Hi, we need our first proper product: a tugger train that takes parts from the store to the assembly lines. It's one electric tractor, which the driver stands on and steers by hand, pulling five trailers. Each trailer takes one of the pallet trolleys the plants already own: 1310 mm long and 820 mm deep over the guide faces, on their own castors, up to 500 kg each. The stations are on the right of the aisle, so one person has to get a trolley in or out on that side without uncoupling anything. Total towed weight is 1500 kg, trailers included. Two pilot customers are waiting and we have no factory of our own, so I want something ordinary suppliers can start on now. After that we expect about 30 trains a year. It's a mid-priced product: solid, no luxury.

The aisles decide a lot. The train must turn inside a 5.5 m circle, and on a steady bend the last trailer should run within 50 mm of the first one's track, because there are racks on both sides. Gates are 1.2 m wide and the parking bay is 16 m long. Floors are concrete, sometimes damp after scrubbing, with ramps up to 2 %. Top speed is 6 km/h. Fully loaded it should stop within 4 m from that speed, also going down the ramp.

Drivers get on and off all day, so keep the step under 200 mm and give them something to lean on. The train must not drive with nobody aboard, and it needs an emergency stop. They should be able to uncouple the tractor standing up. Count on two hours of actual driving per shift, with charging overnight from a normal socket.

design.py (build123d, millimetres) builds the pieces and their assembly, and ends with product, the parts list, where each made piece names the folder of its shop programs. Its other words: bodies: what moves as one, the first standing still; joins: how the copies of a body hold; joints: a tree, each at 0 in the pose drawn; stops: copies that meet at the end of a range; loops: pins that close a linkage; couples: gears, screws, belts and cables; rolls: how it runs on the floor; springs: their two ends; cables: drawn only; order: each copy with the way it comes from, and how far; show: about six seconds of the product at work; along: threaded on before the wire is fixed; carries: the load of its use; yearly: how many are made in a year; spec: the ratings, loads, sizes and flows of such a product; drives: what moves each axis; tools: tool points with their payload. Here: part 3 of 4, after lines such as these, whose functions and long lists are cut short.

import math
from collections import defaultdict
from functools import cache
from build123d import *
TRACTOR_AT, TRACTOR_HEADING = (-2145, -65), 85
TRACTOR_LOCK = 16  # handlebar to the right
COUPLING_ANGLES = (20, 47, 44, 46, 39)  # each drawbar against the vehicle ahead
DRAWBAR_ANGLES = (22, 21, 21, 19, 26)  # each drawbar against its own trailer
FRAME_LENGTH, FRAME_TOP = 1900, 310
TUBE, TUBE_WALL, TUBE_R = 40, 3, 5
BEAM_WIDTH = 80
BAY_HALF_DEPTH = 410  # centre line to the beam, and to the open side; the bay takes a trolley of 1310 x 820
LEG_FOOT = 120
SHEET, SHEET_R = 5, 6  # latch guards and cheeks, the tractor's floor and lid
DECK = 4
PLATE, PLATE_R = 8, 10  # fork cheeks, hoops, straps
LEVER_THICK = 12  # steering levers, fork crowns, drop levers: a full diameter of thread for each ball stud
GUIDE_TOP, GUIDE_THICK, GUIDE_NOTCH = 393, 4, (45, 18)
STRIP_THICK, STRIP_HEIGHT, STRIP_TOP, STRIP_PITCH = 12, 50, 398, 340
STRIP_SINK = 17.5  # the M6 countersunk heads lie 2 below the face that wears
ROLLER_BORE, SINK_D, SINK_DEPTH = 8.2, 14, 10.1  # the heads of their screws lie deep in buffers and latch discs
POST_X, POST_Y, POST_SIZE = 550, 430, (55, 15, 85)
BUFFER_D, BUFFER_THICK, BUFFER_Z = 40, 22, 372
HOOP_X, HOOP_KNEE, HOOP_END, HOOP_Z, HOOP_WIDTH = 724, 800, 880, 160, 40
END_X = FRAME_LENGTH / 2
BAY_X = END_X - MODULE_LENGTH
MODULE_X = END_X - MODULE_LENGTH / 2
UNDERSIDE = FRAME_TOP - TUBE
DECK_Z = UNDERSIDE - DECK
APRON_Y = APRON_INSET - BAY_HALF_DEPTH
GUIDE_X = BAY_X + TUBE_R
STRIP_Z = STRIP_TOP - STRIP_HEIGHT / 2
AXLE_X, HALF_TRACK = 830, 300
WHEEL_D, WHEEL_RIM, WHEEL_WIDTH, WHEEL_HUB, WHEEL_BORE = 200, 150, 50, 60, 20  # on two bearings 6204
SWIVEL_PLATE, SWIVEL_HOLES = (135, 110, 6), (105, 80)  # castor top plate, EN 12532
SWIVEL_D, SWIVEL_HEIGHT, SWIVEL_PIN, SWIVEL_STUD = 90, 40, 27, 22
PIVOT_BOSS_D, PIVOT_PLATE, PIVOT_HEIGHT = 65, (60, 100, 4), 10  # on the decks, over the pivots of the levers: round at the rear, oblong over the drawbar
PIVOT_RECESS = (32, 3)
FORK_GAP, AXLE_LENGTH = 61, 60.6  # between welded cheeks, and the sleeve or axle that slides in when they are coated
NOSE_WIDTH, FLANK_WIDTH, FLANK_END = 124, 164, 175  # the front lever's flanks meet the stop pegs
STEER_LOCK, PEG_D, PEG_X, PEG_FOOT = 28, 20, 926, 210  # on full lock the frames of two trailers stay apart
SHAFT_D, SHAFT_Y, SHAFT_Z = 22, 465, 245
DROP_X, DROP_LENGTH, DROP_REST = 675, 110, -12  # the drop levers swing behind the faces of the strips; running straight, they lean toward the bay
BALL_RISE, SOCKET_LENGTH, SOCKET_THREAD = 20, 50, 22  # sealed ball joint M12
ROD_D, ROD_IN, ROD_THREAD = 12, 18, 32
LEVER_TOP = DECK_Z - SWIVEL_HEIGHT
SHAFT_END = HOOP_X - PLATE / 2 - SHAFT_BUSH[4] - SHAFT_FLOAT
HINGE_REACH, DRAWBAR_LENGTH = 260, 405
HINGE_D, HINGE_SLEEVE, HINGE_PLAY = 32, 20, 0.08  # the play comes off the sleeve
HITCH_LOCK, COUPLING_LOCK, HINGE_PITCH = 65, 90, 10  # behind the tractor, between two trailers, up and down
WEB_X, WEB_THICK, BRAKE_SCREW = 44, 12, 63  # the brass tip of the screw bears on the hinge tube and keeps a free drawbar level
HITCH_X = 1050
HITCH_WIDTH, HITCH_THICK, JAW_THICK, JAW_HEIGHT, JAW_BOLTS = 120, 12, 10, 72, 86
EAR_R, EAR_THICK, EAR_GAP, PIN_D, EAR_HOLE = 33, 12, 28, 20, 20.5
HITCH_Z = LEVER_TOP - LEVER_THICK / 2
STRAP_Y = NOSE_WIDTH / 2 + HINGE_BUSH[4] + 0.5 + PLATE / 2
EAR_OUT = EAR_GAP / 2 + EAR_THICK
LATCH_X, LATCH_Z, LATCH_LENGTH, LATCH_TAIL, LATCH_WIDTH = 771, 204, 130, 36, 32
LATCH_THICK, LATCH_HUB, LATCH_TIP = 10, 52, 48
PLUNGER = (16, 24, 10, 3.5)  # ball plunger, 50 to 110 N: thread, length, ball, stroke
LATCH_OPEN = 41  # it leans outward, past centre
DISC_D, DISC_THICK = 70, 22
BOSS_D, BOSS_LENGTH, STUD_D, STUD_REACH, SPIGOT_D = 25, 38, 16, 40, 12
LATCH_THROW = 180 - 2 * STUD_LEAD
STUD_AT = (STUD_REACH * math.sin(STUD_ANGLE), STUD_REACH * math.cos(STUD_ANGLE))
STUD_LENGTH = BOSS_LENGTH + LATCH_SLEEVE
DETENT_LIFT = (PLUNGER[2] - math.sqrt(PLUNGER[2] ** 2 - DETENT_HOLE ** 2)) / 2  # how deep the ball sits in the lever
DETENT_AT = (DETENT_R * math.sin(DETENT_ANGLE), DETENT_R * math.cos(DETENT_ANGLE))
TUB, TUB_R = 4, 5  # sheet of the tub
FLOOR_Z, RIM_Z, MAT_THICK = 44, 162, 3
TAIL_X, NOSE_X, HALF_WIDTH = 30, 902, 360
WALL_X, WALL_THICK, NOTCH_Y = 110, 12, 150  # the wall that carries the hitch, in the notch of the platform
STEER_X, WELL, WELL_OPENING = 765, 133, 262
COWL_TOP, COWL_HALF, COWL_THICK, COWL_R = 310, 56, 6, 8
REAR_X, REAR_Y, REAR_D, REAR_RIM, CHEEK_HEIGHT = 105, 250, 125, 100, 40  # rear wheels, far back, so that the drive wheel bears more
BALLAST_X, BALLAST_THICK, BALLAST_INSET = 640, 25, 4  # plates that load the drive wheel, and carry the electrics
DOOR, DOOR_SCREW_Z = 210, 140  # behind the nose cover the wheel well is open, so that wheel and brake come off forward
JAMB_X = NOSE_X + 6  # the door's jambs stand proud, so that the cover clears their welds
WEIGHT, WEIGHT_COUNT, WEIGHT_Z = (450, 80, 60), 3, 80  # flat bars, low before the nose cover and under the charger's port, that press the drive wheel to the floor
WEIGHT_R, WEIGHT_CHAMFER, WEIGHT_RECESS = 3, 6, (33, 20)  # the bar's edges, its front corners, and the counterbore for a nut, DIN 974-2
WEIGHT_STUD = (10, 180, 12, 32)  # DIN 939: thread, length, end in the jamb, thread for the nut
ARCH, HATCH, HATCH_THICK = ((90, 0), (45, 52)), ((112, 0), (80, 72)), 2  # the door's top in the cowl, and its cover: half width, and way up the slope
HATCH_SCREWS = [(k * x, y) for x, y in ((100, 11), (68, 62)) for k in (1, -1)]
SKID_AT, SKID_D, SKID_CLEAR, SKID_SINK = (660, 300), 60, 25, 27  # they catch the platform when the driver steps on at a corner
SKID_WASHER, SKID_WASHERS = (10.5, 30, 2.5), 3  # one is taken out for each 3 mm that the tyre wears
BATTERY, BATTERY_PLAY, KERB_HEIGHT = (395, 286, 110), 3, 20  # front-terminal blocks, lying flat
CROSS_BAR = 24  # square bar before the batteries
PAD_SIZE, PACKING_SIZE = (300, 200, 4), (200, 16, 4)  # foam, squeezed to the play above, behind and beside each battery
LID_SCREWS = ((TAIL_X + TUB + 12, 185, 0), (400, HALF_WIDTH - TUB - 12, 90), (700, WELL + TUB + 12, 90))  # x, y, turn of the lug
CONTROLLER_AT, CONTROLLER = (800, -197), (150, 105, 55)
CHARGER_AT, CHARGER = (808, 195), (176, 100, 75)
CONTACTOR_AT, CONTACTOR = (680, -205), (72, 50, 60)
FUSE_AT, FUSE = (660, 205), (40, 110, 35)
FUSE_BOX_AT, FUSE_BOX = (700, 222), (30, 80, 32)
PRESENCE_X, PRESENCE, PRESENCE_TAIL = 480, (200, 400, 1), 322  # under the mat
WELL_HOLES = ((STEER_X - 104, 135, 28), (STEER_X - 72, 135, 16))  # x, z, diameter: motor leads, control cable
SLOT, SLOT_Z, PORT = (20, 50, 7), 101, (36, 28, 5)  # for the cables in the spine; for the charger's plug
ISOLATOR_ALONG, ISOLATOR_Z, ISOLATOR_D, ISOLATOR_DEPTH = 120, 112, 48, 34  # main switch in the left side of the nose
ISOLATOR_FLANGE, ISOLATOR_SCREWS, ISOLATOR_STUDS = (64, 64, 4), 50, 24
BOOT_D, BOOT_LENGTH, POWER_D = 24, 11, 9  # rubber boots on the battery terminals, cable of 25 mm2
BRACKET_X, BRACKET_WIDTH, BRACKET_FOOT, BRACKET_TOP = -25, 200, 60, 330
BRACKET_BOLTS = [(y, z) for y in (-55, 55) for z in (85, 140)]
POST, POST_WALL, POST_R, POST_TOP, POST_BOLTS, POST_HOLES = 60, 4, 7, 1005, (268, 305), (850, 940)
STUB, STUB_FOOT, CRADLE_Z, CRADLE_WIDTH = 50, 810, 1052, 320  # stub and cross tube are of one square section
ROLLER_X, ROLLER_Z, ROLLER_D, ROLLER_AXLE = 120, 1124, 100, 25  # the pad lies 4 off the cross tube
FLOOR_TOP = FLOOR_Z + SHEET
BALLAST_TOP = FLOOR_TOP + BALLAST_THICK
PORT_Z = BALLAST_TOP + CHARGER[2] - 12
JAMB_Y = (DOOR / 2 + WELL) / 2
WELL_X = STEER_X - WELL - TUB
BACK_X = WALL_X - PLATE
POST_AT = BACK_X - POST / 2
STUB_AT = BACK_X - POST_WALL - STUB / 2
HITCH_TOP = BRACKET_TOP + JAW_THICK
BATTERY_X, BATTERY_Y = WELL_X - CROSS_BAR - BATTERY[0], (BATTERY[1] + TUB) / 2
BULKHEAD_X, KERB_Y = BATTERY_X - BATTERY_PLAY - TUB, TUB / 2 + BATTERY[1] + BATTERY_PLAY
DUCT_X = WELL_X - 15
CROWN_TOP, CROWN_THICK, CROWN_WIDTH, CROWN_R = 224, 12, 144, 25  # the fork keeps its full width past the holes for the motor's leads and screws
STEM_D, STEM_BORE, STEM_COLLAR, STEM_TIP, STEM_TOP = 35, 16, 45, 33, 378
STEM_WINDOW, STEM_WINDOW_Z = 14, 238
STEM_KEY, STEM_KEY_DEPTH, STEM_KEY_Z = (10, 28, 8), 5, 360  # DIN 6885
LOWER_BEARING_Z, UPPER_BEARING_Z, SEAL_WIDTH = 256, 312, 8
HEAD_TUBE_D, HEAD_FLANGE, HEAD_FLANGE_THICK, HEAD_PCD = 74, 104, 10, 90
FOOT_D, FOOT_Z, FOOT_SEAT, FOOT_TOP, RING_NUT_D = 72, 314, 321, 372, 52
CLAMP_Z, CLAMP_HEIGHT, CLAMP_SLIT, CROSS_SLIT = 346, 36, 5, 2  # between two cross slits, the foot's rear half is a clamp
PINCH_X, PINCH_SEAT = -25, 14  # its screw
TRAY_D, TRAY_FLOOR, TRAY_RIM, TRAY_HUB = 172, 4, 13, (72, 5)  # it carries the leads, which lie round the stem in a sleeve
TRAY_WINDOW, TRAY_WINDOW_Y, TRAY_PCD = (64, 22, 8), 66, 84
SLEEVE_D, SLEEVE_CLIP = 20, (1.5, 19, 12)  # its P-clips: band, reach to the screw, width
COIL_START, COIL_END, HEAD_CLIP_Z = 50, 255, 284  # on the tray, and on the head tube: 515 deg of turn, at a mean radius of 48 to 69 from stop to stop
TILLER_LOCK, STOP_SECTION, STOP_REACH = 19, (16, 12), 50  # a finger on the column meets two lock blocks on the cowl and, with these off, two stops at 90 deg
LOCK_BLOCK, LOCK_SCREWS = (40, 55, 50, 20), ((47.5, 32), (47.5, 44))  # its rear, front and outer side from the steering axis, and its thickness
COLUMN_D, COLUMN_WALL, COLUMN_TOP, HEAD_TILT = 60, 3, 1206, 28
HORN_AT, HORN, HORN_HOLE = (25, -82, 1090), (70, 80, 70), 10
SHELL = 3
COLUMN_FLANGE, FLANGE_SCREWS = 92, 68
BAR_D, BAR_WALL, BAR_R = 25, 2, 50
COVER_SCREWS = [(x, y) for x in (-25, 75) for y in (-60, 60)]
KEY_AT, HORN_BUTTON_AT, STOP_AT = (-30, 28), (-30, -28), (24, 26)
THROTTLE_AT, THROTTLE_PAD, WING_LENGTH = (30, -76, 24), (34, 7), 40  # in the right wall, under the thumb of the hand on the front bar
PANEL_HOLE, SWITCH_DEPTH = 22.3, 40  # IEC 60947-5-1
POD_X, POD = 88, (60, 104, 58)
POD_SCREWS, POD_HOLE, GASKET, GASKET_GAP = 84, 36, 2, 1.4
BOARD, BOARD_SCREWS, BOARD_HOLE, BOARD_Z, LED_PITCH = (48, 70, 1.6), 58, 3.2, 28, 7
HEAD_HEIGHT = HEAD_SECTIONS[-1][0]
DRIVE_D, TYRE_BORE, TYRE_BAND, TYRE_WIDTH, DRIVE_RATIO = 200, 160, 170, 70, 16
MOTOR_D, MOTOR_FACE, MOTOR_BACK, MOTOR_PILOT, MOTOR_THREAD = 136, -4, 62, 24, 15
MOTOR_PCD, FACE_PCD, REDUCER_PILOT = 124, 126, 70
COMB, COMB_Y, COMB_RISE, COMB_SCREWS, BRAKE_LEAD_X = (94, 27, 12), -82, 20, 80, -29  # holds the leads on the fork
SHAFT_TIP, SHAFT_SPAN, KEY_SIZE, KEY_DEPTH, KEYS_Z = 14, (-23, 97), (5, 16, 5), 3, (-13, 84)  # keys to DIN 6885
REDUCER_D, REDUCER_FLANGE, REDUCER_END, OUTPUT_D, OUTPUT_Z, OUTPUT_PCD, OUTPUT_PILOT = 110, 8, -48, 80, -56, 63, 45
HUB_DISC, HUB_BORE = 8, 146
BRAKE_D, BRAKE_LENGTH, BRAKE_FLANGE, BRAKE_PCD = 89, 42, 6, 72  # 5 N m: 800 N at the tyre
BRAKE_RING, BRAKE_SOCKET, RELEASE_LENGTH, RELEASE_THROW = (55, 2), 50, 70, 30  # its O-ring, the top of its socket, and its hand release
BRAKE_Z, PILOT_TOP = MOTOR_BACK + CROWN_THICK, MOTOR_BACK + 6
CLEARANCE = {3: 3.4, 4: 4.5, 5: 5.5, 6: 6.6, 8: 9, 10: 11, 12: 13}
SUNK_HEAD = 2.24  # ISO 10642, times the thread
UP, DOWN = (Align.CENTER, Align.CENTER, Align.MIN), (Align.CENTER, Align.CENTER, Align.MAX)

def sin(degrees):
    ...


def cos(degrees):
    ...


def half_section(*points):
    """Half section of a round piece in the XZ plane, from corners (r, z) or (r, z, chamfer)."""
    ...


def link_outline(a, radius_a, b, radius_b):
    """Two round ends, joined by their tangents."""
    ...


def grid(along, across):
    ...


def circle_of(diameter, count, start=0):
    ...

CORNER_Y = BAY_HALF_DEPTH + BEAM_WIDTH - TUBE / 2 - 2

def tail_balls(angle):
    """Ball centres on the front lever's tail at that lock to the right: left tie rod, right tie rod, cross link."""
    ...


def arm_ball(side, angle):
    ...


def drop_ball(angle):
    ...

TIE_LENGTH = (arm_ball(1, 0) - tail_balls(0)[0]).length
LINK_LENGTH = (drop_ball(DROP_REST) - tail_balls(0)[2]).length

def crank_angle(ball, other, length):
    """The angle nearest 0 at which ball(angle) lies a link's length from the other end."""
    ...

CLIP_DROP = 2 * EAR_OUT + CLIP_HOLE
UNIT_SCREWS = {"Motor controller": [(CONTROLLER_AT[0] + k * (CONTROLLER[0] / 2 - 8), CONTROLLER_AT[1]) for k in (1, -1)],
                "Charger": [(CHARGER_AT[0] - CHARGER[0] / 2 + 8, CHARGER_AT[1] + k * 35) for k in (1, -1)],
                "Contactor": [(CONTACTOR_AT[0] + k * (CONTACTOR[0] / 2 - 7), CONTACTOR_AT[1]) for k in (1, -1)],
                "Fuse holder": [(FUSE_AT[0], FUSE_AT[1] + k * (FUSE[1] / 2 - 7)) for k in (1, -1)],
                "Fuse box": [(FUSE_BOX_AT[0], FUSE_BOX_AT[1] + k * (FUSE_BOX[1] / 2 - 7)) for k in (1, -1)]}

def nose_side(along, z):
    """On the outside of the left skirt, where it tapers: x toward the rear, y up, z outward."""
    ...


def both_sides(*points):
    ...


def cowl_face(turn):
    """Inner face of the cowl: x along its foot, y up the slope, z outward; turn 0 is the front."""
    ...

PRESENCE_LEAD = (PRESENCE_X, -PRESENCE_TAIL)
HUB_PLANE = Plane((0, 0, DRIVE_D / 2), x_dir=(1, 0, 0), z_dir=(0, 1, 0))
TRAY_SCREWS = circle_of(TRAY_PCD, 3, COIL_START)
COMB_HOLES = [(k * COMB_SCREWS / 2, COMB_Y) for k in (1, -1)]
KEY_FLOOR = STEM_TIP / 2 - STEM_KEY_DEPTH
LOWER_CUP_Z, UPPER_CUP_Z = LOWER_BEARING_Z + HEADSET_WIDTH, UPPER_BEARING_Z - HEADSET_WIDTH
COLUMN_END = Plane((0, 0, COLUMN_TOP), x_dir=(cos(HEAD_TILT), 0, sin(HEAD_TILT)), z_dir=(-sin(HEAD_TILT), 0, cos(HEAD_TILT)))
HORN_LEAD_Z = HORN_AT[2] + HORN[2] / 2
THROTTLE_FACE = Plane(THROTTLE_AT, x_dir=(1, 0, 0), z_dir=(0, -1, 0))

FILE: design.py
def pan_screw(size, length, head, height, tip):
    with BuildPart() as screw:
        revolve(half_section((0, -length), (size / 2, -length, tip), (size / 2, 0), (head / 2, 0), (head / 2, height), (0, height)), Axis.Z)
        fillet(screw.edges().filter_by(GeomType.CIRCLE).sort_by(Axis.Z)[-1], 0.7 * height)
        with BuildSketch(Plane.XY.offset(height)):
            RegularPolygon(size / 3, 6, major_radius=False)
        extrude(amount=-0.6 * height, mode=Mode.SUBTRACT)
    return screw.part


def make_button_screw(size, length):
    return pan_screw(size, length, 1.75 * size, 0.55 * size, 0.5)


def make_tapping_screw(size, length):
    return pan_screw(size, length, 1.9 * size, 0.83 * size, 0.4 * size)


TERMINAL_Y, TERMINAL_Z, TERMINAL = 116, 22, (18, 8)


def make_battery():
    """Lies on its side; its two M8 terminals point along x."""
    with BuildPart() as battery:
        with BuildSketch():
            RectangleRounded(*BATTERY[:2], 8)
        extrude(amount=BATTERY[2] / 2, both=True)
        chamfer(battery.edges().filter_by(Plane.XY), 5)
        with Locations((BATTERY[0] / 2, TERMINAL_Y + 10, 0)):
            Box(40, 60, BATTERY[2], mode=Mode.SUBTRACT)
        with Locations(*[Plane((BATTERY[0] / 2 - 20, TERMINAL_Y, k * TERMINAL_Z), z_dir=(1, 0, 0)) for k in (1, -1)]):
            Cylinder(TERMINAL[0] / 2, TERMINAL[1], align=UP)
    return battery.part


def make_terminal_boot():
    """It is stretched over a terminal, which stands on z = 0."""
    grip = TERMINAL[0] / 2 - 0.2
    with BuildPart() as boot:
        revolve(half_section((grip, 0), (BOOT_D / 2, 0), (BOOT_D / 2, BOOT_LENGTH, 2), (POWER_D / 2, BOOT_LENGTH), (POWER_D / 2, TERMINAL[1]), (grip, TERMINAL[1])), Axis.Z)
    return boot.part


def make_isolator_body():
    """The panel's face is z = 0; its two covered studs point down."""
    thick = ISOLATOR_FLANGE[2]
    with BuildPart() as body:
        with BuildSketch():
            RectangleRounded(*ISOLATOR_FLANGE[:2], 7)
            with GridLocations(ISOLATOR_SCREWS, ISOLATOR_SCREWS, 2, 2):
                Circle(CLEARANCE[4] / 2, mode=Mode.SUBTRACT)
        extrude(amount=thick)
        Cylinder(ISOLATOR_D / 2, ISOLATOR_DEPTH - 10, align=DOWN)
        with GridLocations(0, ISOLATOR_STUDS, 1, 2):
            Cylinder(7, ISOLATOR_DEPTH, align=DOWN)
        revolve(half_section((0, -6), (12.1, -6), (12.1, -2), (9.1, -2), (9.1, thick), (0, thick)), Axis.Z, mode=Mode.SUBTRACT)
    return body.part


def make_isolator_knob():
    thick = ISOLATOR_FLANGE[2]
    with BuildPart() as knob:
        revolve(half_section((0, -5.95), (12, -5.95), (12, -2.05), (9, -2.05), (9, thick + 0.5), (20, thick + 0.5), (20, thick + 6, 1.5), (0, thick + 6)), Axis.Z)
        with BuildSketch(Plane.XY.offset(thick + 6)):
            SlotOverall(38, 10, rotation=90)
        extrude(amount=14)
    return knob.part

def cased(name, at, size, case, shift=(0, 0)):
    """A bought unit on a 3 mm base plate with two screw holes."""
    with BuildPart() as unit:
        with BuildSketch():
            RectangleRounded(*size[:2], 4)
            with Locations(*[(x - at[0], y - at[1]) for x, y in UNIT_SCREWS[name]]):
                Circle(CLEARANCE[5] / 2, mode=Mode.SUBTRACT)
        extrude(amount=3)
        with BuildSketch():
            with Locations(shift):
                RectangleRounded(*case, 4)
        extrude(amount=size[2])
    return unit.part


POWER_STUDS = [(-44 + 22 * k, -30) for k in range(5)]  # B+, B-, U, V, W
SIGNAL_SOCKETS = [(14 * k - 49, 28) for k in range(8)]  # each lead has a keyed socket of its own


def make_motor_controller():
    with BuildPart() as controller:
        add(cased("Motor controller", CONTROLLER_AT, (*CONTROLLER[:2], CONTROLLER[2] - 10), (CONTROLLER[0] - 32, CONTROLLER[1])))
        with Locations(*POWER_STUDS):
            Cylinder(7, CONTROLLER[2], align=UP)
        with Locations(*SIGNAL_SOCKETS):
            Box(12, 22, CONTROLLER[2], align=UP)
    return controller.part


def make_charger():
    with BuildPart() as charger:
        add(cased("Charger", CHARGER_AT, CHARGER, (CHARGER[0] - 18, CHARGER[1]), (9, 0)))
        with Locations((CHARGER[0] / 2, 0, PORT_Z - BALLAST_TOP)):
            Box(34, 24.5, 16.5, mode=Mode.SUBTRACT)  # inlet IEC 60320 C18
    return charger.part


def make_contactor():
    with BuildPart() as contactor:
        add(cased("Contactor", CONTACTOR_AT, (*CONTACTOR[:2], CONTACTOR[2] - 12), (CONTACTOR[0] - 28, CONTACTOR[1])))
        with GridLocations(0, 28, 1, 2):
            Cylinder(7, CONTACTOR[2], align=UP)
    return contactor.part


def make_fuse_holder():
    """Its cover leaves only two necks for the cables."""
    with BuildPart() as holder:
        add(cased("Fuse holder", FUSE_AT, (*FUSE[:2], FUSE[2] - 4), (FUSE[0], FUSE[1] - 28)))
        with GridLocations(0, 52, 1, 2):
            Cylinder(7, FUSE[2], align=UP)
    return holder.part


def make_fuse_box():
    return cased("Fuse box", FUSE_BOX_AT, FUSE_BOX, (FUSE_BOX[0], FUSE_BOX[1] - 28))


def make_presence_switch():
    with BuildPart() as film:
        Box(*PRESENCE, align=UP)
        Box(8, PRESENCE_TAIL + 2, PRESENCE[2], align=(Align.CENTER, Align.MAX, Align.MIN))
    return film.part


def make_horn():
    with BuildPart() as horn:
        Box(*HORN, align=UP)
        fillet(horn.edges(), 6)
        Cylinder(4, 14, align=UP, mode=Mode.SUBTRACT)
        with Locations(*[(HORN[0] / 2, 0, z) for z in range(20, 55, 10)]):
            Box(6, HORN[1] - 24, 4, mode=Mode.SUBTRACT)  # sound slots
    return horn.part


def make_operator():
    """Collar, M22 barrel and contacts of a one-piece panel control; the panel's face is z = 0."""
    with BuildPart() as operator:
        revolve(half_section((0, 6 - SWITCH_DEPTH), (10, 6 - SWITCH_DEPTH, 1), (10, -14), (11, -14), (11, 0), (15, 0), (15, 10, 1.5), (9.1, 10), (9.1, -2), (0, -2)), Axis.Z)
        with Locations((0, 0, -SWITCH_DEPTH)):
            with GridLocations(10, 8, 2, 2):
                Box(0.8, 4.8, 6, align=UP)  # tabs
    return operator.part


def make_stop_head():
    with BuildPart() as head:
        revolve(half_section((0, 3.1), (9, 3.1), (9, 20), (20, 20, 1.5), (20, 36), (0, 36)), Axis.Z)
        fillet(head.edges().filter_by(GeomType.CIRCLE).sort_by(Axis.Z)[-1], 9)
    return head.part


def make_key_lock():
    with BuildPart() as lock:
        revolve(half_section((0, -1.95), (9, -1.95), (9, 11, 0.6), (0, 11)), Axis.Z)
        with BuildSketch(Plane.XZ):
            Rectangle(8, 24, align=(Align.CENTER, Align.MIN))
            with Locations((0, 30)):
                RectangleRounded(24, 20, 7)
        extrude(amount=1, both=True)
    return lock.part


def make_push_cap():
    with BuildPart() as cap:
        revolve(half_section((0, 1.1), (9, 1.1), (9, 14, 1), (0, 14)), Axis.Z)
    return cap.part


def make_throttle_wing():
    with BuildPart() as wing:
        revolve(half_section((0, -1.95), (9, -1.95), (9, 12), (0, 12)), Axis.Z)
        with BuildSketch(Plane.XY.offset(11)):
            add(link_outline((0, 0), 13, (WING_LENGTH, 0), 8))
        extrude(amount=20)
    return wing.part


# ================================================================ where each copy goes, and how
X, Y, Z = Vector(1, 0, 0), Vector(0, 1, 0), Vector(0, 0, 1)
OVER = Rot(180, 0, 0)
ENDS, SIDES = ((1, "front"), (-1, "rear")), ((1, "left"), (-1, "right"))
HANDS = ("RH", "LH")  # of the threads at the two ends of a rod
TRAIN_ANGLES = {f"trailer {number} {name}": angle for number, angles in enumerate(zip(COUPLING_ANGLES, DRAWBAR_ANGLES), 1)
                for name, angle in zip(("coupling", "steering"), angles)}
places, bodies, frames, jaw_ears = defaultdict(list), defaultdict(list), {}, {}
joins, joints, loops, stops, couples, springs, cables, wheels, order = [], [], [], [], [], [], [], [], []


def point(place, local=(0, 0, 0)):
    return (place * Pos(local)).position


def way(place, local=Z):
    return point(place, local) - place.position


def spot(base, origin, x=X, z=Z, end=1):
    """A place on base; end = -1 mirrors it to the rear of a trailer."""
    origin, x, z = (Vector(end * v.X, v.Y, v.Z) for v in map(Vector, (origin, x, z)))
    return base * Plane(origin, x_dir=x, z_dir=z).location


def copy_of(piece, body, place):
    places[piece].append(place)
    bodies[body].append(f"{piece}-{len(places[piece])}")
    return bodies[body][-1]


def step(steps, copies, side, travel, **more):
    steps.append({"put": copies, "from": list(side), "travel": travel, **more})


def fit(steps, piece, body, *spots, side=Z, travel=60):
    """Puts copies in one step, from that side of the first; gives the name, or the names if there are several."""
    names = [copy_of(piece, body, place) for place in spots]
    step(steps, names, way(spots[0], side), travel)
    return names if len(names) > 1 else names[0]


def fit_unit(steps, parts, place, side=Z, travel=60):
    """Puts the parts of a bought unit, {piece: body}, in one step."""
    names = [copy_of(piece, body, place) for piece, body in parts.items()]
    step(steps, names, way(place, side), travel)
    return names


def fit_group(steps, name, group, side, travel):
    steps.append({"group": name, "steps": group})
    step(steps, [f"@{name}"], side, travel)


def join(how, piece, *others):
    joins.extend([piece, other, how] for other in others)


def joint(name, on, moves, place, kind="hinge", axis=Z, **more):
    joints.append({"name": name, "type": kind, "on": on, "moves": moves, "at": list(place.position), "axis": list(way(place, axis)), **more})


def fit_wheel(steps, kind, axle, name, carrier, hub, side):
    """A wheel on its sleeve or axle between two cheeks; it comes from that side of the hub."""
    wheel = []
    tread, _, _ = fit_unit(wheel, {f"{kind} tread": name, f"{kind} centre": name, f"{kind} bearings": carrier}, hub)
    fit(wheel, axle, carrier, hub, travel=70)
    fit_group(steps, f"{name} set", wheel, way(hub, side), 160)
    joint(name, carrier, name, hub)
    wheels.append([name, tread])


def fit_link(steps, rod, name, ends, side):
    """A rod between two ball joints, brought in from that side. Each end is (body, ball centre, way in which its ball stands on the stud)."""
    link, along = [], (ends[1][1] - ends[0][1]).normalized()
    fit(link, rod, name, Plane(ends[0][1] + along * (SOCKET_LENGTH - ROD_IN), x_dir=along.cross(Z), z_dir=along).location)
    for (body, ball, up), inward, hand in zip(ends, (along, -along), HANDS):
        socket = Plane(ball, x_dir=inward, z_dir=up - inward * inward.dot(up)).location
        fit(link, f"Jam nut {hand}", name, socket * Pos(SOCKET_LENGTH, 0, 0) * Rot(0, 90, 0), side=-Z, travel=30)
        stud = copy_of(f"Ball stud {hand}", body, Plane(ball, x_dir=inward - up * up.dot(inward), z_dir=up).location)
        step(link, [copy_of(f"Ball socket {hand}", name, socket), stud], -inward, 25)
    fit_group(steps, f"{name} set", link, side, 20)


def weld_frame(frame, body):
    """The C-frame in its jig; gives its steps, the studs of the latches, the hoops and the stop pegs."""
    steps, studs, hoops = [], {}, {}
    level = FRAME_TOP - TUBE / 2
    beam = fit(steps, "Side beam", body, frame * Pos(0, BAY_HALF_DEPTH + BEAM_WIDTH / 2, level))
    for end, word in ENDS:
        def at(origin, x=X, z=Z):
            return spot(frame, origin, x, z, end)
        inner_x, outer_x = BAY_X + TUBE / 2, END_X - TUBE / 2
        inner = fit(steps, "Inner tube", body, at((inner_x, 0, level), Y), side=-X)
        outer = fit(steps, f"{word.title()} tube", body, at((outer_x, 0, level), Y))
        cap = fit(steps, "Corner cap", body, at((outer_x, CORNER_Y, level), X - Y, X + Y))
        legs = fit(steps, "Leg", body, *[at((x, TUBE / 2 - BAY_HALF_DEPTH, level), Y) for x in (inner_x, outer_x)], side=-Z)
        floor = fit(steps, f"{word.title()} deck", body, frame * Pos(end * MODULE_X, 0, DECK_Z), side=-Z, travel=200)
        guide = fit(steps, "Guide plate", body, at((GUIDE_X + GUIDE_THICK / 2, 0, FRAME_TOP), Y))
        post = fit(steps, "Stop post", body, at((POST_X, POST_Y, FRAME_TOP), Y))
        hoops[end] = fit(steps, "Hoop", body, at((HOOP_X, SHAFT_Y, SHAFT_Z)), side=-Z)
        studs[end] = fit(steps, "Latch stud", body, at((LATCH_X + STUD_AT[0], APRON_Y, LATCH_Z + STUD_AT[1]), X, -Y))
        boss = fit(steps, "Latch boss", body, at((LATCH_X, APRON_Y, LATCH_Z), X, -Y))
        detent = fit(steps, "Detent boss", body, at((LATCH_X + DETENT_AT[0], APRON_Y, LATCH_Z + DETENT_AT[1]), X, -Y))
        guard = fit(steps, "Latch guard", body, at((MODULE_X, -BAY_HALF_DEPTH, LEG_FOOT), -Y), side=X)
        join("weld", beam, inner, outer, floor, post, hoops[end])
        join("weld", inner, legs[0], floor, guide)
        join("weld", outer, legs[1], cap, floor)
        join("weld", floor, *legs, boss, detent, studs[end])
        join("weld", guard, *legs)
        if end > 0:
            peg_y = ((FLANK_WIDTH + PEG_D) / 2 + (PEG_X - AXLE_X) * sin(STEER_LOCK)) / cos(STEER_LOCK)
            pegs = fit(steps, "Stop peg", body, *[at((PEG_X, k * peg_y, PEG_FOOT)) for k in (1, -1)], side=-Z)
            join("weld", floor, *pegs)
        else:
            join("weld", outer, fit(steps, "Hitch plate", body, at((END_X, 0, HITCH_Z), Z, X)))
    return steps, studs, hoops, pegs


def fit_swivel(steps, frame_body, body, plate, angle):
    """A swivel head under the deck; gives the place of the fork or lever that it carries."""
    turned = plate * Rot(0, 0, angle)
    step(steps, [copy_of("Swivel plate", frame_body, plate), copy_of("Swivel rotor", body, turned)], -Z, 40)
    fit(steps, "Swivel bolt", frame_body, *[plate * Pos(x, y, -SWIVEL_PLATE[2]) * OVER for x, y in grid(*SWIVEL_HOLES)], travel=45)
    fit(steps, "Lock nut M10", frame_body, *[plate * Pos(x, y, DECK) for x, y in grid(*SWIVEL_HOLES)], travel=30)
    return turned * Pos(0, 0, -SWIVEL_HEIGHT)


def fit_latch(steps, frame, frame_body, name, end, stud):
    def at(x, y, z, lean=0):
        return spot(frame, (LATCH_X + x, y, LATCH_Z + z), (cos(lean), 0, -sin(lean)), (sin(lean), 0, cos(lean)), end)

    def facing(x, y, z, toward):
        return spot(frame, (LATCH_X + x, y, LATCH_Z + z), X, toward, end)
    shoulder, outer = APRON_Y - BOSS_LENGTH, APRON_Y - STUD_LENGTH
    inner = outer + LATCH_THICK  # the ball keeps the lever against the cheek
    tip = (LATCH_LENGTH * sin(LATCH_OPEN), LATCH_LENGTH * cos(LATCH_OPEN))
    radius, stroke = PLUNGER[2] / 2, PLUNGER[3]
    nose = facing(DETENT_AT[0], shoulder, DETENT_AT[1], -Y)
    centre = shoulder - inner - radius + DETENT_LIFT
    plunger = [copy_of("Plunger body", frame_body, nose), copy_of("Plunger ball", f"{name} ball", nose * Pos(0, 0, centre))]
    step(steps, plunger, way(nose), 30)
    fit(steps, "Latch sleeve", frame_body, facing(0, (shoulder + outer) / 2, 0, -Y), travel=20)
    arm = []
    lever = fit(arm, "Latch lever", name, at(0, inner - LATCH_THICK / 2, 0, LATCH_OPEN))
    fit(arm, "Latch disc", name, facing(tip[0], inner, tip[1], Y))
    fit(arm, "Cap screw M8x35", name, facing(tip[0], inner + DISC_THICK - SINK_DEPTH, tip[1], Y))
    fit(arm, "Lock nut M8", name, facing(tip[0], outer, tip[1], -Y), travel=20)
    fit_group(steps, f"{name} set", arm, way(frame, -Y), 40)
    fit(steps, "Latch cheek", frame_body, at(0, outer - SHEET / 2, 0), side=-end * Y)
    fit(steps, "Cap screw M8x16", frame_body, facing(STUD_AT[0], outer - SHEET, STUD_AT[1], -Y), travel=25)
    fit(steps, "Cap screw M10x35", frame_body, facing(0, outer - SHEET, 0, -Y), travel=40)
    joint(name, frame_body, name, facing(0, inner, 0, -end * Y), range=[0, LATCH_THROW], after={f"{name} ball": DETENT_LIFT}, holds_by=[plunger[1], lever])
    joint(f"{name} ball", frame_body, f"{name} ball", nose, "slide", -Z, range=[centre + radius - stroke, centre + radius], holds_by=plunger)
    stops.extend({"joint": name, "at": angle, "between": [lever, stud]} for angle in (0, LATCH_THROW))


def fit_axle(steps, t, frame, end, word, lock):
    """Lever, forks and tie rods are linked on the bench and go up onto their three swivel heads; gives the lever and the wheels' places."""
    def at(origin):
        return spot(frame, origin, end=end)
    axle, lever_body, hubs = [], f"{t} {word} lever", {}
    seats = {lever_body: fit_swivel(steps, t, lever_body, at((AXLE_X, 0, DECK_Z)), -end * lock)}
    lever = fit(axle, f"{word.title()} lever", lever_body, seats[lever_body])
    pivot = at((AXLE_X, 0, UNDERSIDE))
    if end > 0:
        fit(steps, "Pivot plate", t, pivot, travel=30)
        fit(steps, "Pivot plate screw", t, pivot * Pos(0, 0, PIVOT_HEIGHT), travel=40)
        hinge = seats[lever_body] * Pos(HINGE_REACH, 0, -LEVER_THICK / 2)
        tube = fit(axle, "Hinge tube", lever_body, spot(hinge, (0, 0, 0), X, Y), side=X)
        join("weld", lever, tube)
        for k in (1, -1):
            join("press", tube, fit(axle, "Hinge bush", lever_body, spot(hinge, (0, k * NOSE_WIDTH / 2, 0), X, k * Y), travel=20))
    else:
        fit(steps, "Pivot boss", t, pivot, travel=30)
        fit(steps, "Pivot boss screw", t, pivot * Pos(0, 0, PIVOT_HEIGHT - PIVOT_RECESS[1]), travel=40)
        joint(lever_body, t, lever_body, seats[lever_body])
    for (side, hand), tail in zip(SIDES, tail_balls(lock)):
        fork_body, tie_body = f"{t} {word} {hand} fork", f"{t} {word} {hand} tie rod"
        angle = crank_angle(lambda a: arm_ball(side, a), tail, TIE_LENGTH)
        seats[fork_body] = fit_swivel(steps, t, fork_body, at((AXLE_X, side * HALF_TRACK, DECK_Z)), -end * angle)
        hub = hubs[f"{t} {word} {hand} wheel", fork_body] = spot(seats[fork_body], (0, 0, WHEEL_D / 2 - LEVER_TOP), Z, end * side * Y)
        fork = []
        join("weld", fit(fork, "Fork crown", fork_body, seats[fork_body]),
             *fit(fork, "Fork cheek", fork_body, *[hub * Rot(turn, 0, 0) * Pos(0, 0, -FORK_GAP / 2) for turn in (180, 0)], side=-X))
        fit_group(axle, f"{fork_body} set", fork, -Z, 60)
        joint(fork_body, t, fork_body, seats[fork_body])
        inner, outer = at(tail), at(arm_ball(side, angle))
        fit_link(axle, "Tie rod", tie_body, ((lever_body, inner.position, Z), (fork_body, outer.position, Z)), Z)
        joint(tie_body, lever_body, tie_body, inner)
        loops.append({"between": [tie_body, fork_body], "at": list(outer.position), "axis": list(Z)})
    fit_group(steps, f"{t} {word} axle", axle, -Z, 200)
    for body, seat in seats.items():
        fit(steps, "Swivel nut", body, seat * Pos(0, 0, -LEVER_THICK) * OVER, travel=140)
    return lever, hubs


def fit_torsion_shaft(steps, t, frame, hoops, lock):
    """The shaft with its drop levers and cross links, which steers the rear axle against the front one."""
    body, shaft, link = f"{t} torsion shaft", [], tail_balls(lock)[2]
    drop = crank_angle(drop_ball, link, LINK_LENGTH)
    bar = fit(shaft, "Torsion shaft", body, spot(frame, (0, SHAFT_Y, SHAFT_Z), Z, X))
    joint(body, t, body, spot(frame, (0, SHAFT_Y, SHAFT_Z), Z, X))
    for end in (1, -1):
        hanging = spot(frame, (DROP_X, SHAFT_Y, SHAFT_Z), (0, cos(drop), sin(drop)), (0, -sin(drop), cos(drop)), end)
        join("weld", bar, fit(shaft, "Drop lever", body, hanging, side=-end * Y, travel=70))
        join("press", hoops[end], fit(steps, "Shaft bush", t, spot(frame, (HOOP_X - PLATE / 2, SHAFT_Y, SHAFT_Z), Z, -X, end), travel=20))
    for end, word in ENDS:
        link_body, lever_body, outward = f"{t} {word} cross link", f"{t} {word} lever", way(frame, end * X)
        upper, lower = spot(frame, link, end=end), spot(frame, drop_ball(drop), end=end)
        fit_link(shaft, "Cross link", link_body, ((lever_body, upper.position, -Z), (body, lower.position, outward)), outward)
        joint(link_body, lever_body, link_body, upper, "ball")
        loops.append({"between": [link_body, body], "at": list(lower.position), "type": "ball"})
    fit_group(steps, f"{body} set", shaft, -Z, 180)
    for end in (1, -1):
        pivot = copy_of("Pivot screw", body, spot(frame, (SHAFT_END, SHAFT_Y, SHAFT_Z), Z, X, end))
        steps.append({"put": [pivot], "path": [list(way(frame, 44 * end * X)), list(way(frame, 80 * Y))]})


def fit_bay(steps, t, frame, studs):
    """What holds the trolley: guide strips, buffers and latches."""
    face = GUIDE_X - STRIP_THICK
    for end, word in ENDS:
        fit(steps, "Guide strip", t, spot(frame, (face, 0, STRIP_Z), Y, -X, end))
        fit(steps, "Strip screw", t, *[spot(frame, (face + (STRIP_SINK - 6 * SUNK_HEAD) / 2, k * STRIP_PITCH, STRIP_Z), Y, -X, end) for k in (-1, 0, 1)], travel=30)
        fit(steps, "Lock nut M6", t, *[spot(frame, (GUIDE_X + GUIDE_THICK, k * STRIP_PITCH, STRIP_Z), Y, X, end) for k in (-1, 0, 1)], travel=15)
        fit(steps, "Buffer", t, spot(frame, (POST_X, POST_Y, BUFFER_Z), X, -Y, end))
        fit(steps, "Roller screw", t, spot(frame, (POST_X, POST_Y, BUFFER_Z), X, -Y, end), travel=40)
        fit_latch(steps, frame, t, f"{t} {word} latch", end, studs[end])


def fit_drawbar(steps, body, ahead, eye, hinge):
    bar = []
    fit(steps, "Hinge sleeve", body, spot(hinge, (0, 0, 0), X, Y), travel=140)
    tongue = fit(bar, "Drawbar tongue", body, eye)
    web = fit(bar, "Drawbar web", body, spot(hinge, (WEB_X, 0, 0), Z, X))
    for turn in (0, 180):
        join("weld", fit(bar, "Drawbar strap", body, hinge * Rot(turn, 0, 0), side=Y), tongue, web)
    join("press", tongue, fit_unit(bar, {"Eye ring": body, "Eye ball": ahead}, eye, travel=30)[0])
    fit_group(steps, f"{body} set", bar, way(hinge, X), 80)
    fit(steps, "Hinge bolt", body, spot(hinge, (0, STRAP_Y + PLATE / 2, 0), X, Y), travel=180)
    fit(steps, "Lock nut M12", body, spot(hinge, (0, -STRAP_Y - PLATE / 2, 0), X, -Y), travel=30)
    fit(steps, "Brake screw", body, spot(hinge, (HINGE_D / 2 + BRAKE_SCREW, 0, 0), Z, X), travel=42)
    fit(steps, "Nut M10", body, spot(hinge, (WEB_X + WEB_THICK, 0, 0), Z, X), travel=38)


def weld_ears(steps, kind, body, hitch, back):
    """The throat is welded first, then an ear above it and one below; gives the upper ear."""
    throat = fit(steps, f"{kind} throat", body, hitch, side=-X, travel=140)
    ears = fit(steps, f"{kind} ear", body, *[hitch * Rot(turn, 0, 0) * Pos(0, 0, -EAR_GAP / 2) for turn in (180, 0)], side=-X, travel=140)
    join("weld", back, throat, *ears)
    return ears[0]


def fit_jaw(steps, t, frame):
    """The rear coupling; gives the place of its pin."""
    hitch, jaw, back_x = frame * Pos(-HITCH_X, 0, HITCH_Z), [], END_X + HITCH_THICK
    back = fit(jaw, "Jaw back", t, spot(frame, (back_x, 0, HITCH_Z), Z, X, -1))
    jaw_ears[t] = weld_ears(jaw, "Jaw", t, hitch, back)
    fit_group(steps, f"{t} jaw", jaw, way(frame, -X), 30)
    fit(steps, "Cap screw M12x25", t, *[spot(frame, (back_x + JAW_THICK, k * JAW_BOLTS / 2, HITCH_Z), Z, X, -1) for k in (1, -1)], travel=35)
    return hitch


def straight_but(own):
    """A joint of the train has room for its whole range when the others run straight; behind the short tractor, straight couplings are enough."""
    return {name: -angle for name, angle in TRAIN_ANGLES.items() if name != own and (own != "trailer 1 coupling" or name.endswith("coupling"))}


def build_trailer(number, ahead, hitch, coupling_angle, lock):
    """Hangs a trailer on the hitch of the vehicle ahead; gives its frame's name and its own hitch."""
    t = f"trailer {number}"
    eye = hitch * Rot(0, 0, coupling_angle)
    hinge = eye * Pos(-DRAWBAR_LENGTH, 0, 0)
    pivot = hinge * Pos(-HINGE_REACH, 0, 0)
    frame = frames[t] = pivot * Rot(0, 0, lock) * Pos(-AXLE_X, 0, -HITCH_Z)
    steps, studs, hoops, pegs = weld_frame(frame, t)
    fit_bay(steps, t, frame, studs)
    swing = HITCH_LOCK if number == 1 else COUPLING_LOCK
    joint(f"{t} coupling", ahead, f"{t} drawbar", eye, range=[k * swing - coupling_angle for k in (-1, 1)], after=straight_but(f"{t} coupling"))
    # Uncoupled, the drawbar folds further; this is its range in the train
    joint(f"{t} drawbar hinge", f"{t} drawbar", f"{t} front lever", hinge, axis=Y, range=[-HINGE_PITCH, HINGE_PITCH], holds_by=[f"Brake screw-{number}", f"Hinge tube-{number}"])
    joint(f"{t} steering", f"{t} front lever", t, pivot, range=[k * STEER_LOCK - lock for k in (-1, 1)], after=straight_but(f"{t} steering"))
    (lever, front), (_, rear) = (fit_axle(steps, t, frame, end, word, lock) for end, word in ENDS)
    stops.extend({"joint": f"{t} steering", "at": k * STEER_LOCK - lock, "between": [lever, peg]} for k, peg in zip((-1, 1), pegs))
    fit_torsion_shaft(steps, t, frame, hoops, lock)
    for (name, fork), hub in {**front, **rear}.items():
        fit_wheel(steps, "Wheel", "Axle sleeve", name, fork, hub, -X)
        fit(steps, "Axle bolt", fork, hub * Pos(0, 0, FORK_GAP / 2 + PLATE), travel=97)
        fit(steps, "Lock nut M12", fork, hub * OVER * Pos(0, 0, FORK_GAP / 2 + PLATE), travel=21)
    fit_drawbar(steps, f"{t} drawbar", ahead, eye, hinge)
    own_hitch = fit_jaw(steps, t, frame)
    fit_group(order, f"{t} whole", steps, way(eye, -X), 120)
    return t, own_hitch


def pin_coupling(body, hitch):
    head = hitch * Pos(0, 0, EAR_OUT) * Rot(0, 0, 90)
    pin = fit(order, "Coupling pin", body, head, travel=70)
    join("rests", pin, jaw_ears[body])
    join("clamp", pin, fit(order, "R-clip", body, head * Pos(0, 0, -CLIP_DROP), side=-X, travel=60))


TRACTOR = Location((*TRACTOR_AT, 0), TRACTOR_HEADING)
STEERING = TRACTOR * Pos(STEER_X, 0, 0)
TILLER = STEERING * Rot(0, 0, -TRACTOR_LOCK)
HUB = TILLER * HUB_PLANE.location
HEAD = TILLER * COLUMN_END.location * Pos(0, 0, 2 * PLATE)
PANEL = HEAD * Pos(0, 0, HEAD_HEIGHT)
ISOLATOR = TRACTOR * nose_side(ISOLATOR_ALONG, ISOLATOR_Z).location


def weld_tub(steps):
    """Gives the wheel well."""
    def on(x, y, z, turn=0):
        return TRACTOR * Pos(x, y, z) * Rot(0, 0, turn)
    floor = fit(steps, "Floor", "tractor", on(0, 0, FLOOR_Z))
    well = fit(steps, "Wheel well", "tractor", on(0, 0, FLOOR_TOP))
    sides = {-1: well, 1: fit(steps, "Well side", "tractor", on(WELL_X + TUB, WELL, FLOOR_TOP))}
    join("weld", sides[1], floor, well)
    wall = fit(steps, "Hitch wall", "tractor", on(WALL_X, 0, 0))
    spine = fit(steps, "Spine", "tractor", on(0, 0, FLOOR_TOP), travel=130)
    join("weld", floor, well, wall, spine)
    join("weld", spine, well, wall)
    skirts, jambs, packings = [], [], []
    for k in (1, -1):
        bulkhead = fit(steps, "Bulkhead", "tractor", on(BULKHEAD_X, k * (HALF_WIDTH - TUB / 2) / 2, FLOOR_TOP))
        bar = fit(steps, "Cross bar", "tractor", on(WELL_X - CROSS_BAR / 2, 0, FLOOR_TOP + CROSS_BAR / 2) * Rot(90 - 90 * k, 0, 0), side=k * Z, travel=130)
        kerb = fit(steps, "Battery kerb", "tractor", on(BULKHEAD_X + TUB, k * (KERB_Y + TUB / 2), FLOOR_TOP))
        cheeks = fit(steps, "Wheel cheek", "tractor", *[on(REAR_X, k * REAR_Y + j * (FORK_GAP + PLATE) / 2, REAR_D / 2) for j in (1, -1)])
        ballast = fit(steps, "Ballast plate", "tractor", on(0, 0, FLOOR_TOP + BALLAST_THICK / 2) * Rot(90 - 90 * k, 0, 0), side=k * Z, travel=130)
        skirts.append(fit(steps, "Skirt" if k > 0 else "Right skirt", "tractor", TRACTOR, travel=130))
        jambs.append(fit(steps, "Door jamb", "tractor", on(JAMB_X, k * JAMB_Y, 0), travel=130))
        lugs = fit(steps, "Lid lug", "tractor", *[on(x, k * y, RIM_Z, turn) for x, y, turn in LID_SCREWS])
        join("weld", floor, bulkhead, bar, kerb, *cheeks, ballast, skirts[-1])
        join("weld", bar, spine, well, kerb, skirts[-1])
        join("weld", bulkhead, spine, kerb, *cheeks)
        join("weld", skirts[-1], wall, bulkhead, *cheeks, sides[k], *lugs[:2])
        join("weld", sides[k], lugs[2])
        join("weld", jambs[-1], floor, sides[k], skirts[-1])
        level = FLOOR_TOP + KERB_HEIGHT - PACKING_SIZE[1] / 2
        packings += [(bulkhead, spot(TRACTOR, (BULKHEAD_X + TUB, k * BATTERY_Y, level), Y, X)), (kerb, spot(TRACTOR, (BATTERY_X + BATTERY[0] / 2, k * KERB_Y, level), X, -k * Y))]
    cowl = fit(steps, "Cowl", "tractor", on(STEER_X, 0, RIM_Z))
    front, rear = (fit(steps, name, "tractor", on(STEER_X, 0, RIM_Z) * cowl_face(turn)) for name, turn in (("Cowl front", 0), ("Cowl end", 180)))
    join("weld", cowl, *sides.values(), front, rear)
    join("weld", rear, well)
    join("weld", front, *jambs)
    blocks = fit(steps, "Steering stop", "tractor", *[on(STEER_X - STOP_SECTION[0] / 2, k * (STOP_REACH - STOP_SECTION[1] / 2), COWL_TOP) for k in (-1, 1)])
    join("weld", cowl, *blocks)
    for holder, place in packings:
        join("glue", holder, fit(steps, "Battery packing", "tractor", place, travel=20))
    return well


def build_drive(steps):
    """Motor, reducer, brake and wheel on the fork; gives the copies that the drive is named by, and the stem."""
    def on(z, xy=(0, 0)):
        return HUB * Pos(*xy, z)
    motor = []
    drive = fit_unit(motor, {"Motor case": "tiller", "Motor rotor": "rotor"}, HUB)
    keys = [spot(HUB, (0, SHAFT_TIP / 2 - KEY_DEPTH, z), Z, Y) for z in KEYS_Z]
    fit(motor, "Key", "rotor", keys[0], travel=10)
    _, sun, output = fit_unit(motor, {"Reducer case": "tiller", "Reducer input": "rotor", "Reducer output": "drive wheel"}, HUB, -Z, 30)
    fit(motor, "Cap screw M5x20", "tiller", *[on(MOTOR_FACE - REDUCER_FLANGE, xy) * OVER for xy in circle_of(FACE_PCD, 6)])
    fork, stem = fit(steps, "Drive fork", "tiller", TILLER), fit(steps, "Stem", "tiller", TILLER)
    join("weld", fork, stem)
    join("press", stem, fit(steps, "Stem grommet", "tiller", spot(TILLER, (7 - STEM_COLLAR / 2, 0, STEM_WINDOW_Z), Y, -X), travel=15))
    tray = TILLER * Pos(0, 0, CROWN_TOP + TRAY_FLOOR)
    fit(steps, "Lead tray", "tiller", TILLER * Pos(0, 0, CROWN_TOP), travel=170)
    clip = tray * Rot(0, 0, COIL_START) * Pos(TRAY_PCD / 2 + SLEEVE_CLIP[1], 0, 0) * Rot(0, 0, 180)
    fit(steps, "Sleeve clip", "tiller", clip, travel=30)
    fit(steps, "Button screw M5x12", "tiller", clip * Pos(SLEEVE_CLIP[1], 0, 2 * SLEEVE_CLIP[0]), *[tray * Pos(xy) for xy in TRAY_SCREWS[1:]], travel=20)
    fit_group(steps, "motor set", motor, way(HUB, -Z), 140)
    fit(steps, "Cap screw M6x25", "tiller", *[on(BRAKE_Z, xy) for xy in circle_of(MOTOR_PCD, 6)])
    fit(steps, "Key", "rotor", keys[1], travel=10)
    fit(steps, "Brake O-ring", "tiller", on(BRAKE_Z + 0.75), travel=30)
    release = on(BRAKE_Z + BRAKE_LENGTH) * Rot(0, 0, -RELEASE_THROW / 2)
    brake = [copy_of("Brake body", "tiller", on(BRAKE_Z)), copy_of("Brake lever", "brake release", release)]
    step(steps, [*brake, copy_of("Brake rotor", "rotor", on(BRAKE_Z))], way(HUB), 30)
    joint("brake release", "tiller", "brake release", release, range=[0, RELEASE_THROW], holds_by=brake)
    fit(steps, "Cap screw M4x50", "tiller", *[on(BRAKE_Z + BRAKE_LENGTH, xy) for xy in circle_of(BRAKE_PCD, 3, 90)])
    fit(steps, "Lead comb", "tiller", spot(HUB, (0, COMB_Y, BRAKE_Z), X, -Y), side=Y, travel=30)
    fit(steps, "Cap screw M5x35", "tiller", *[on(BRAKE_Z + COMB[1], xy) for xy in COMB_HOLES], travel=40)
    wheel = []
    hub = fit(wheel, "Wheel hub", "drive wheel", HUB)
    tyre, band = fit_unit(wheel, {"Drive tyre": "drive wheel", "Tyre band": "drive wheel"}, HUB, travel=80)
    join("press", hub, band)
    fit_group(steps, "drive wheel set", wheel, way(HUB, -Z), 110)
    fit(steps, "Cap screw M8x20", "drive wheel", *[on(OUTPUT_Z - HUB_DISC, xy) * OVER for xy in circle_of(OUTPUT_PCD, 6)])
    joint("drive", "tiller", "drive wheel", HUB)
    joint("rotor", "tiller", "rotor", HUB)
    couples.append({"follows": "rotor", "drive": "drive", "ratio": DRIVE_RATIO, "between": [sun, output], "unit": True})
    wheels.append(["drive", tyre])
    return drive, stem

def build_headset(steps):
    """The head tube with its bearings goes over the stem."""
    tube_steps = []
    tube = fit(tube_steps, "Head tube", "tractor", STEERING)
    lower, upper = TILLER * Pos(0, 0, LOWER_CUP_Z) * OVER, TILLER * Pos(0, 0, UPPER_CUP_Z)
    join("press", tube, fit(tube_steps, "Headset cup", "tractor", upper, travel=30), fit(tube_steps, "Headset cup", "tractor", lower, travel=35))
    fit(tube_steps, "Headset cone", "tiller", lower, travel=35)
    join("press", tube, fit(tube_steps, "Stem seal", "tractor", TILLER * Pos(0, 0, LOWER_BEARING_Z - SEAL_WIDTH), side=-Z, travel=15))
    fit_group(steps, "head tube set", tube_steps, Z, 140)
    clip = spot(STEERING * Rot(0, 0, COIL_END), (HEAD_TUBE_D / 2, 0, HEAD_CLIP_Z - SLEEVE_CLIP[1]), Z, X)
    fit(steps, "Sleeve clip", "tractor", clip, travel=30)
    fit(steps, "Button screw M5x12", "tractor", clip * Pos(SLEEVE_CLIP[1], 0, 2 * SLEEVE_CLIP[0]), travel=20)
    fit(steps, "Headset cone", "tiller", upper, travel=90)
    fit(steps, "Ring nut", "tiller", TILLER * Pos(0, 0, UPPER_BEARING_Z), travel=75)
    join("glue", tube, fit(steps, "Felt ring", "tractor", TILLER * Pos(0, 0, UPPER_BEARING_Z), travel=75))


def build_column(steps, stem):
    """Column, handlebar and head; gives the finger that meets the steering stops."""
    column = []
    foot, tube = fit(column, "Column foot", "tiller", TILLER), fit(column, "Column", "tiller", TILLER, travel=20)
    join("weld", tube, foot, fit(column, "Column flange", "tiller", TILLER * COLUMN_END.location),
         fit(column, "Horn bracket", "tiller", TILLER * Pos(0, 0, HORN_AT[2]), side=-Y))
    finger = fit(column, "Stop finger", "tiller", TILLER * Pos(0, 0, FOOT_SEAT), side=X, travel=25)
    join("weld", foot, finger)
    fit(steps, "Stem key", "tiller", spot(TILLER, (KEY_FLOOR, 0, STEM_KEY_Z), Z, X), travel=10)
    fit_group(steps, "column set", column, Z, 75)
    fit(steps, "Cap screw M10x35", "tiller", spot(TILLER, (PINCH_X, -PINCH_SEAT, CLAMP_Z), X, -Y), travel=50)
    join("clamp", foot, stem)

    bar = []
    plate = fit(bar, "Head plate", "tiller", HEAD)
    join("weld", plate, *fit(bar, "Handle loop", "tiller", *[HEAD * Pos(0, 0, BAR_D / 2) * Rot(turn, 0, 0) for turn in (0, 180)]))
    fit_group(steps, "handlebar", bar, way(HEAD), 30)
    fit(steps, "Cap screw M6x16", "tiller", *[HEAD * Pos(xy) for xy in grid(FLANGE_SCREWS, FLANGE_SCREWS)], travel=40)

    head, pod = [], PANEL * Pos(POD_X, 0, 0)
    fit(head, "Head cover", "tiller", HEAD)
    for name, moving, place, wall, kind, axis, span in (
            ("Throttle", "wing", HEAD * THROTTLE_FACE.location, THROTTLE_PAD[1], "hinge", -Z, [-25, 25]), ("Stop button", "head", PANEL * Pos(STOP_AT), SHELL, "slide", -Z, [0, 5]),
            ("Key switch", "lock", PANEL * Pos(KEY_AT), SHELL, "hinge", Z, [-90, 0]), ("Horn button", "cap", PANEL * Pos(HORN_BUTTON_AT), SHELL, "slide", -Z, [0, 3])):
        pair = fit_unit(head, {f"{name} body": "tiller", f"{name} {moving}": name.lower()}, place, travel=45)
        fit(head, "Panel nut", "tiller", place * Pos(0, 0, -wall) * OVER, travel=70)
        joint(name.lower(), "tiller", name.lower(), place, kind, axis, range=span, holds_by=pair)
    fit(head, "Display pod", "tiller", pod, travel=20)
    fit(head, "Tapping screw", "tiller", *[pod * Pos(0, k * POD_SCREWS / 2, -SHELL) * OVER for k in (1, -1)], travel=25)
    fit(head, "Display board", "tiller", pod * Pos(0, 0, BOARD_Z), travel=30)
    fit(head, "Board screw", "tiller", *[pod * Pos(0, k * BOARD_SCREWS / 2, BOARD_Z + BOARD[2]) for k in (1, -1)], travel=30)
    fit_group(steps, "head set", head, way(HEAD), 40)
    fit(steps, "Tapping screw", "tiller", *[HEAD * Pos(*xy, -PLATE) * OVER for xy in COVER_SCREWS], travel=45)
    lid = []  # the leads are plugged in from above before it goes on
    join("glue", fit(lid, "Fascia", "tiller", pod * Pos(0, 0, POD[2])), fit(lid, "Fascia gasket", "tiller", pod * Pos(0, 0, POD[2]), side=-Z))
    fit_group(steps, "fascia set", lid, way(HEAD), 20)
    fit(steps, "Tapping screw", "tiller", *[pod * Pos(0, k * POD_SCREWS / 2, POD[2] + SHELL) for k in (1, -1)], travel=25)
    fit(steps, "Horn grommet", "tiller", spot(TILLER, (0, COLUMN_WALL + 1 - COLUMN_D / 2, HORN_LEAD_Z), X, -Y), travel=15)
    fit(steps, "Horn", "tiller", TILLER * Pos(HORN_AT), side=-Y, travel=80)
    fit(steps, "Cap screw M8x16", "tiller", TILLER * Pos(HORN_AT) * Pos(0, 0, -SHEET) * OVER, travel=25)
    return finger


def build_hitch(steps):
    bracket = []
    back = fit(bracket, "Hitch bracket", "tractor", TRACTOR)
    weld_ears(bracket, "Hitch", "tractor", TRACTOR * Pos(0, 0, HITCH_Z), back)
    top = fit(bracket, "Hitch top", "tractor", TRACTOR * Pos(0, 0, BRACKET_TOP))
    join("weld", back, top)
    join("weld", top, fit(bracket, "Rod cover", "tractor", TRACTOR * Pos(0, 0, HITCH_TOP)))
    fit_group(steps, "hitch set", bracket, way(TRACTOR, -X), 100)
    fit(steps, "Cap screw M12x20", "tractor", *[spot(TRACTOR, (BACK_X, y, z), Z, -X) for y, z in BRACKET_BOLTS], travel=40)

    def bolt_post(bolt, heights, head_x, sleeve_x):
        length = POST - POST_WALL
        fit(steps, "Post sleeve", "tractor", *[spot(TRACTOR, (sleeve_x - length / 2, 0, z), Z, -X) for z in heights], travel=70)
        fit(steps, bolt, "tractor", *[spot(TRACTOR, (head_x, 0, z), Z, X) for z in heights], travel=90)
        fit(steps, "Lock nut M10", "tractor", *[spot(TRACTOR, (sleeve_x - length, 0, z), Z, -X) for z in heights], travel=20)
    fit(steps, "Lean post", "tractor", TRACTOR * Pos(POST_AT, 0, 0), travel=460)
    bolt_post("Post bolt", POST_BOLTS, WALL_X, BACK_X - POST_WALL)
    cradle, stub = [], TRACTOR * Pos(STUB_AT, 0, 0)
    tube = fit(cradle, "Cradle tube", "tractor", stub * Pos(0, 0, CRADLE_Z) * Rot(0, 0, 90))
    join("weld", tube, fit(cradle, "Cradle stub", "tractor", stub, side=-Z),
         *[fit(cradle, "Cradle arm", "tractor", stub * Pos(0, k * (CRADLE_WIDTH + PLATE) / 2, CRADLE_Z), side=k * Y) for k in (1, -1)])
    roller, axis = [], spot(TRACTOR, (ROLLER_X, 0, ROLLER_Z), X, Y)
    join("glue", fit(roller, "Roller axle", "tractor", axis), fit(roller, "Lean roller", "tractor", axis, travel=330))
    fit_group(cradle, "roller set", roller, Z, 80)
    for turn in (0, 180):
        fit(cradle, "Button screw M8x20", "tractor", axis * Rot(turn, 0, 0) * Pos(0, 0, CRADLE_WIDTH / 2 + PLATE), travel=25)
    fit_group(steps, "cradle set", cradle, Z, 210)
    bolt_post("Cradle bolt", POST_HOLES[:1], BACK_X, BACK_X - POST_WALL - TUBE_WALL)
    return top


def shut_nose(steps):
    """With the nose on a jack, these and the lock blocks off, and the handlebar at its left stop, the wheel comes out forward; at the right stop, the brake."""
    hatch = STEERING * Pos(0, 0, RIM_Z) * cowl_face(0) * Pos(0, 0, TUB)
    fit(steps, "Hatch cover", "tractor", hatch, travel=20)
    fit(steps, "Button screw M4x6", "tractor", *[hatch * Pos(*xy, HATCH_THICK) for xy in HATCH_SCREWS], travel=15)

    def on_jambs(x, z):
        return [spot(TRACTOR, (x, k * JAMB_Y, z), Z, X) for k in (1, -1)]
    fronts, off_studs = [JAMB_X + TUB + (k + 1) * WEIGHT[2] for k in range(WEIGHT_COUNT)], WEIGHT_STUD[1] + 10
    fit(steps, "Weight stud", "tractor", *on_jambs(JAMB_X, WEIGHT_Z), travel=20)
    fit(steps, "Nose cover", "tractor", TRACTOR * Pos(JAMB_X, 0, 0), side=X, travel=off_studs)
    fit(steps, "Button screw M6x12", "tractor", *on_jambs(JAMB_X + TUB, DOOR_SCREW_Z), travel=20)
    for x in fronts:
        fit(steps, "Nose weight", "tractor", spot(TRACTOR, (x, 0, WEIGHT_Z), Y, X), travel=off_studs)
    fit(steps, "Lock nut M10", "tractor", *on_jambs(fronts[-1] - WEIGHT_RECESS[1], WEIGHT_Z), travel=30)


def fit_skid(steps, y):
    under = TRACTOR * Pos(SKID_AT[0], y, FLOOR_Z) * OVER
    for k in range(SKID_WASHERS):
        fit(steps, "Skid washer", "tractor", under * Pos(0, 0, k * SKID_WASHER[2]), travel=10)
    sole = under * Pos(0, 0, FLOOR_Z - SKID_CLEAR)
    fit(steps, "Skid", "tractor", sole, travel=20)
    fit(steps, "Skid screw", "tractor", sole * Pos(0, 0, (10 * SUNK_HEAD - SKID_SINK) / 2), travel=40)


def build_tractor():
    steps, tiller = [], []
    well = weld_tub(steps)
    for name, (x, z, _) in zip(("Lead", "Control"), WELL_HOLES):
        join("snap", fit(steps, f"{name} grommet", "tractor", spot(TRACTOR, (x, -WELL, z), X, -Y), travel=20), well)
    fit(steps, "Slot grommet", "tractor", spot(TRACTOR, (DUCT_X, TUB / 2, SLOT_Z), X, -Y), travel=20)
    fit(steps, "Inlet cap", "tractor", spot(TRACTOR, (NOSE_X - TUB, CHARGER_AT[1], PORT_Z), Y, X), travel=20)
    motor, stem = build_drive(tiller)
    build_headset(tiller)
    fit_group(steps, "steering unit", tiller, -Z, 350)
    fit(steps, "Cap screw M8x16", "tractor", *[TRACTOR * Pos(STEER_X + x, y, COWL_TOP) for x, y in circle_of(HEAD_PCD, 4, 45)], travel=30)
    shut_nose(steps)
    for k, hand in SIDES:
        hub = spot(TRACTOR, (REAR_X, k * REAR_Y, REAR_D / 2), Z, -k * Y)
        fit_wheel(steps, "Rear wheel", "Rear axle", f"tractor {hand} wheel", "tractor", hub, X)
        for turn in (0, 180):
            fit(steps, "Rear axle bolt", "tractor", hub * Rot(turn, 0, 0) * Pos(0, 0, FORK_GAP / 2 + PLATE), travel=26)
        fit_skid(steps, k * SKID_AT[1])
    for name, at in (("Motor controller", CONTROLLER_AT), ("Charger", CHARGER_AT), ("Contactor", CONTACTOR_AT), ("Fuse holder", FUSE_AT), ("Fuse box", FUSE_BOX_AT)):
        fit(steps, name, "tractor", TRACTOR * Pos(*at, BALLAST_TOP), travel=120)
        fit(steps, "Cap screw M5x12", "tractor", *[TRACTOR * Pos(x, y, BALLAST_TOP + 3) for x, y in UNIT_SCREWS[name]], travel=30)
    switch = fit_unit(steps, {"Isolator body": "tractor", "Isolator knob": "main switch"}, ISOLATOR, travel=40)
    fit(steps, "Button screw M4x8", "tractor", *[ISOLATOR * Pos(*xy, ISOLATOR_FLANGE[2]) for xy in grid(ISOLATOR_SCREWS, ISOLATOR_SCREWS)], travel=15)
    joint("main switch", "tractor", "main switch", ISOLATOR, range=[0, 90], holds_by=switch)
    middles = [(BATTERY_X + BATTERY[0] / 2, k * BATTERY_Y) for k in (1, -1)]
    for xy, turn in zip(middles, (0, 180)):
        block = TRACTOR * Pos(*xy, FLOOR_TOP + BATTERY[2] / 2) * Rot(turn, 0, 0)
        battery = fit(steps, "Battery", "tractor", block, side=cos(turn) * Z, travel=130)
        join("press", battery, *fit(steps, "Terminal boot", "tractor", *[spot(block, (BATTERY[0] / 2 - 20, TERMINAL_Y, k * TERMINAL_Z), Y, X) for k in (1, -1)], travel=8.5))
    lid_steps = []
    lid = fit(lid_steps, "Lid", "tractor", TRACTOR * Pos(0, 0, RIM_Z))
    join("glue", lid, *fit(lid_steps, "Battery pad", "tractor", *[TRACTOR * Pos(*xy, RIM_Z) for xy in middles], side=-Z))
    join("press", lid, fit(lid_steps, "Lead seal", "tractor", TRACTOR * Pos(*PRESENCE_LEAD, RIM_Z), travel=15))
    top = TRACTOR * Pos(0, 0, RIM_Z + SHEET)
    join("glue", lid, fit(lid_steps, "Presence switch", "tractor", top * Pos(PRESENCE_X, 0, 0)), fit(lid_steps, "Foot mat", "tractor", top))
    fit_group(steps, "lid set", lid_steps, Z, 230)
    fit(steps, "Button screw M6x12", "tractor", *[top * Pos(x, k * y, 0) for x, y, _ in LID_SCREWS for k in (1, -1)], travel=20)
    finger = build_column(steps, stem)
    locks = fit(steps, "Lock block", "tractor", *[TRACTOR * Pos(STEER_X, 0, COWL_TOP + LOCK_BLOCK[3] / 2) * Rot(90 - 90 * k, 0, 0) for k in (-1, 1)], side=-Z, travel=30)
    fit(steps, "Cap screw M6x30", "tractor", *[TRACTOR * Pos(STEER_X + x, y, COWL_TOP + LOCK_BLOCK[3]) for x, y in both_sides(*LOCK_SCREWS)], travel=40)
    hitch_top = build_hitch(steps)
    span = [TRACTOR_LOCK - TILLER_LOCK, TRACTOR_LOCK + TILLER_LOCK]
    joint("steering", "tractor", "tiller", TILLER * Pos(0, 0, LOWER_CUP_Z), range=span, holds_by="hand")
    stops.extend({"joint": "steering", "at": angle, "between": [finger, block]} for angle, block in zip(span, locks))
    fit_group(order, "tractor whole", steps, Z, 50)
    return motor, hitch_top
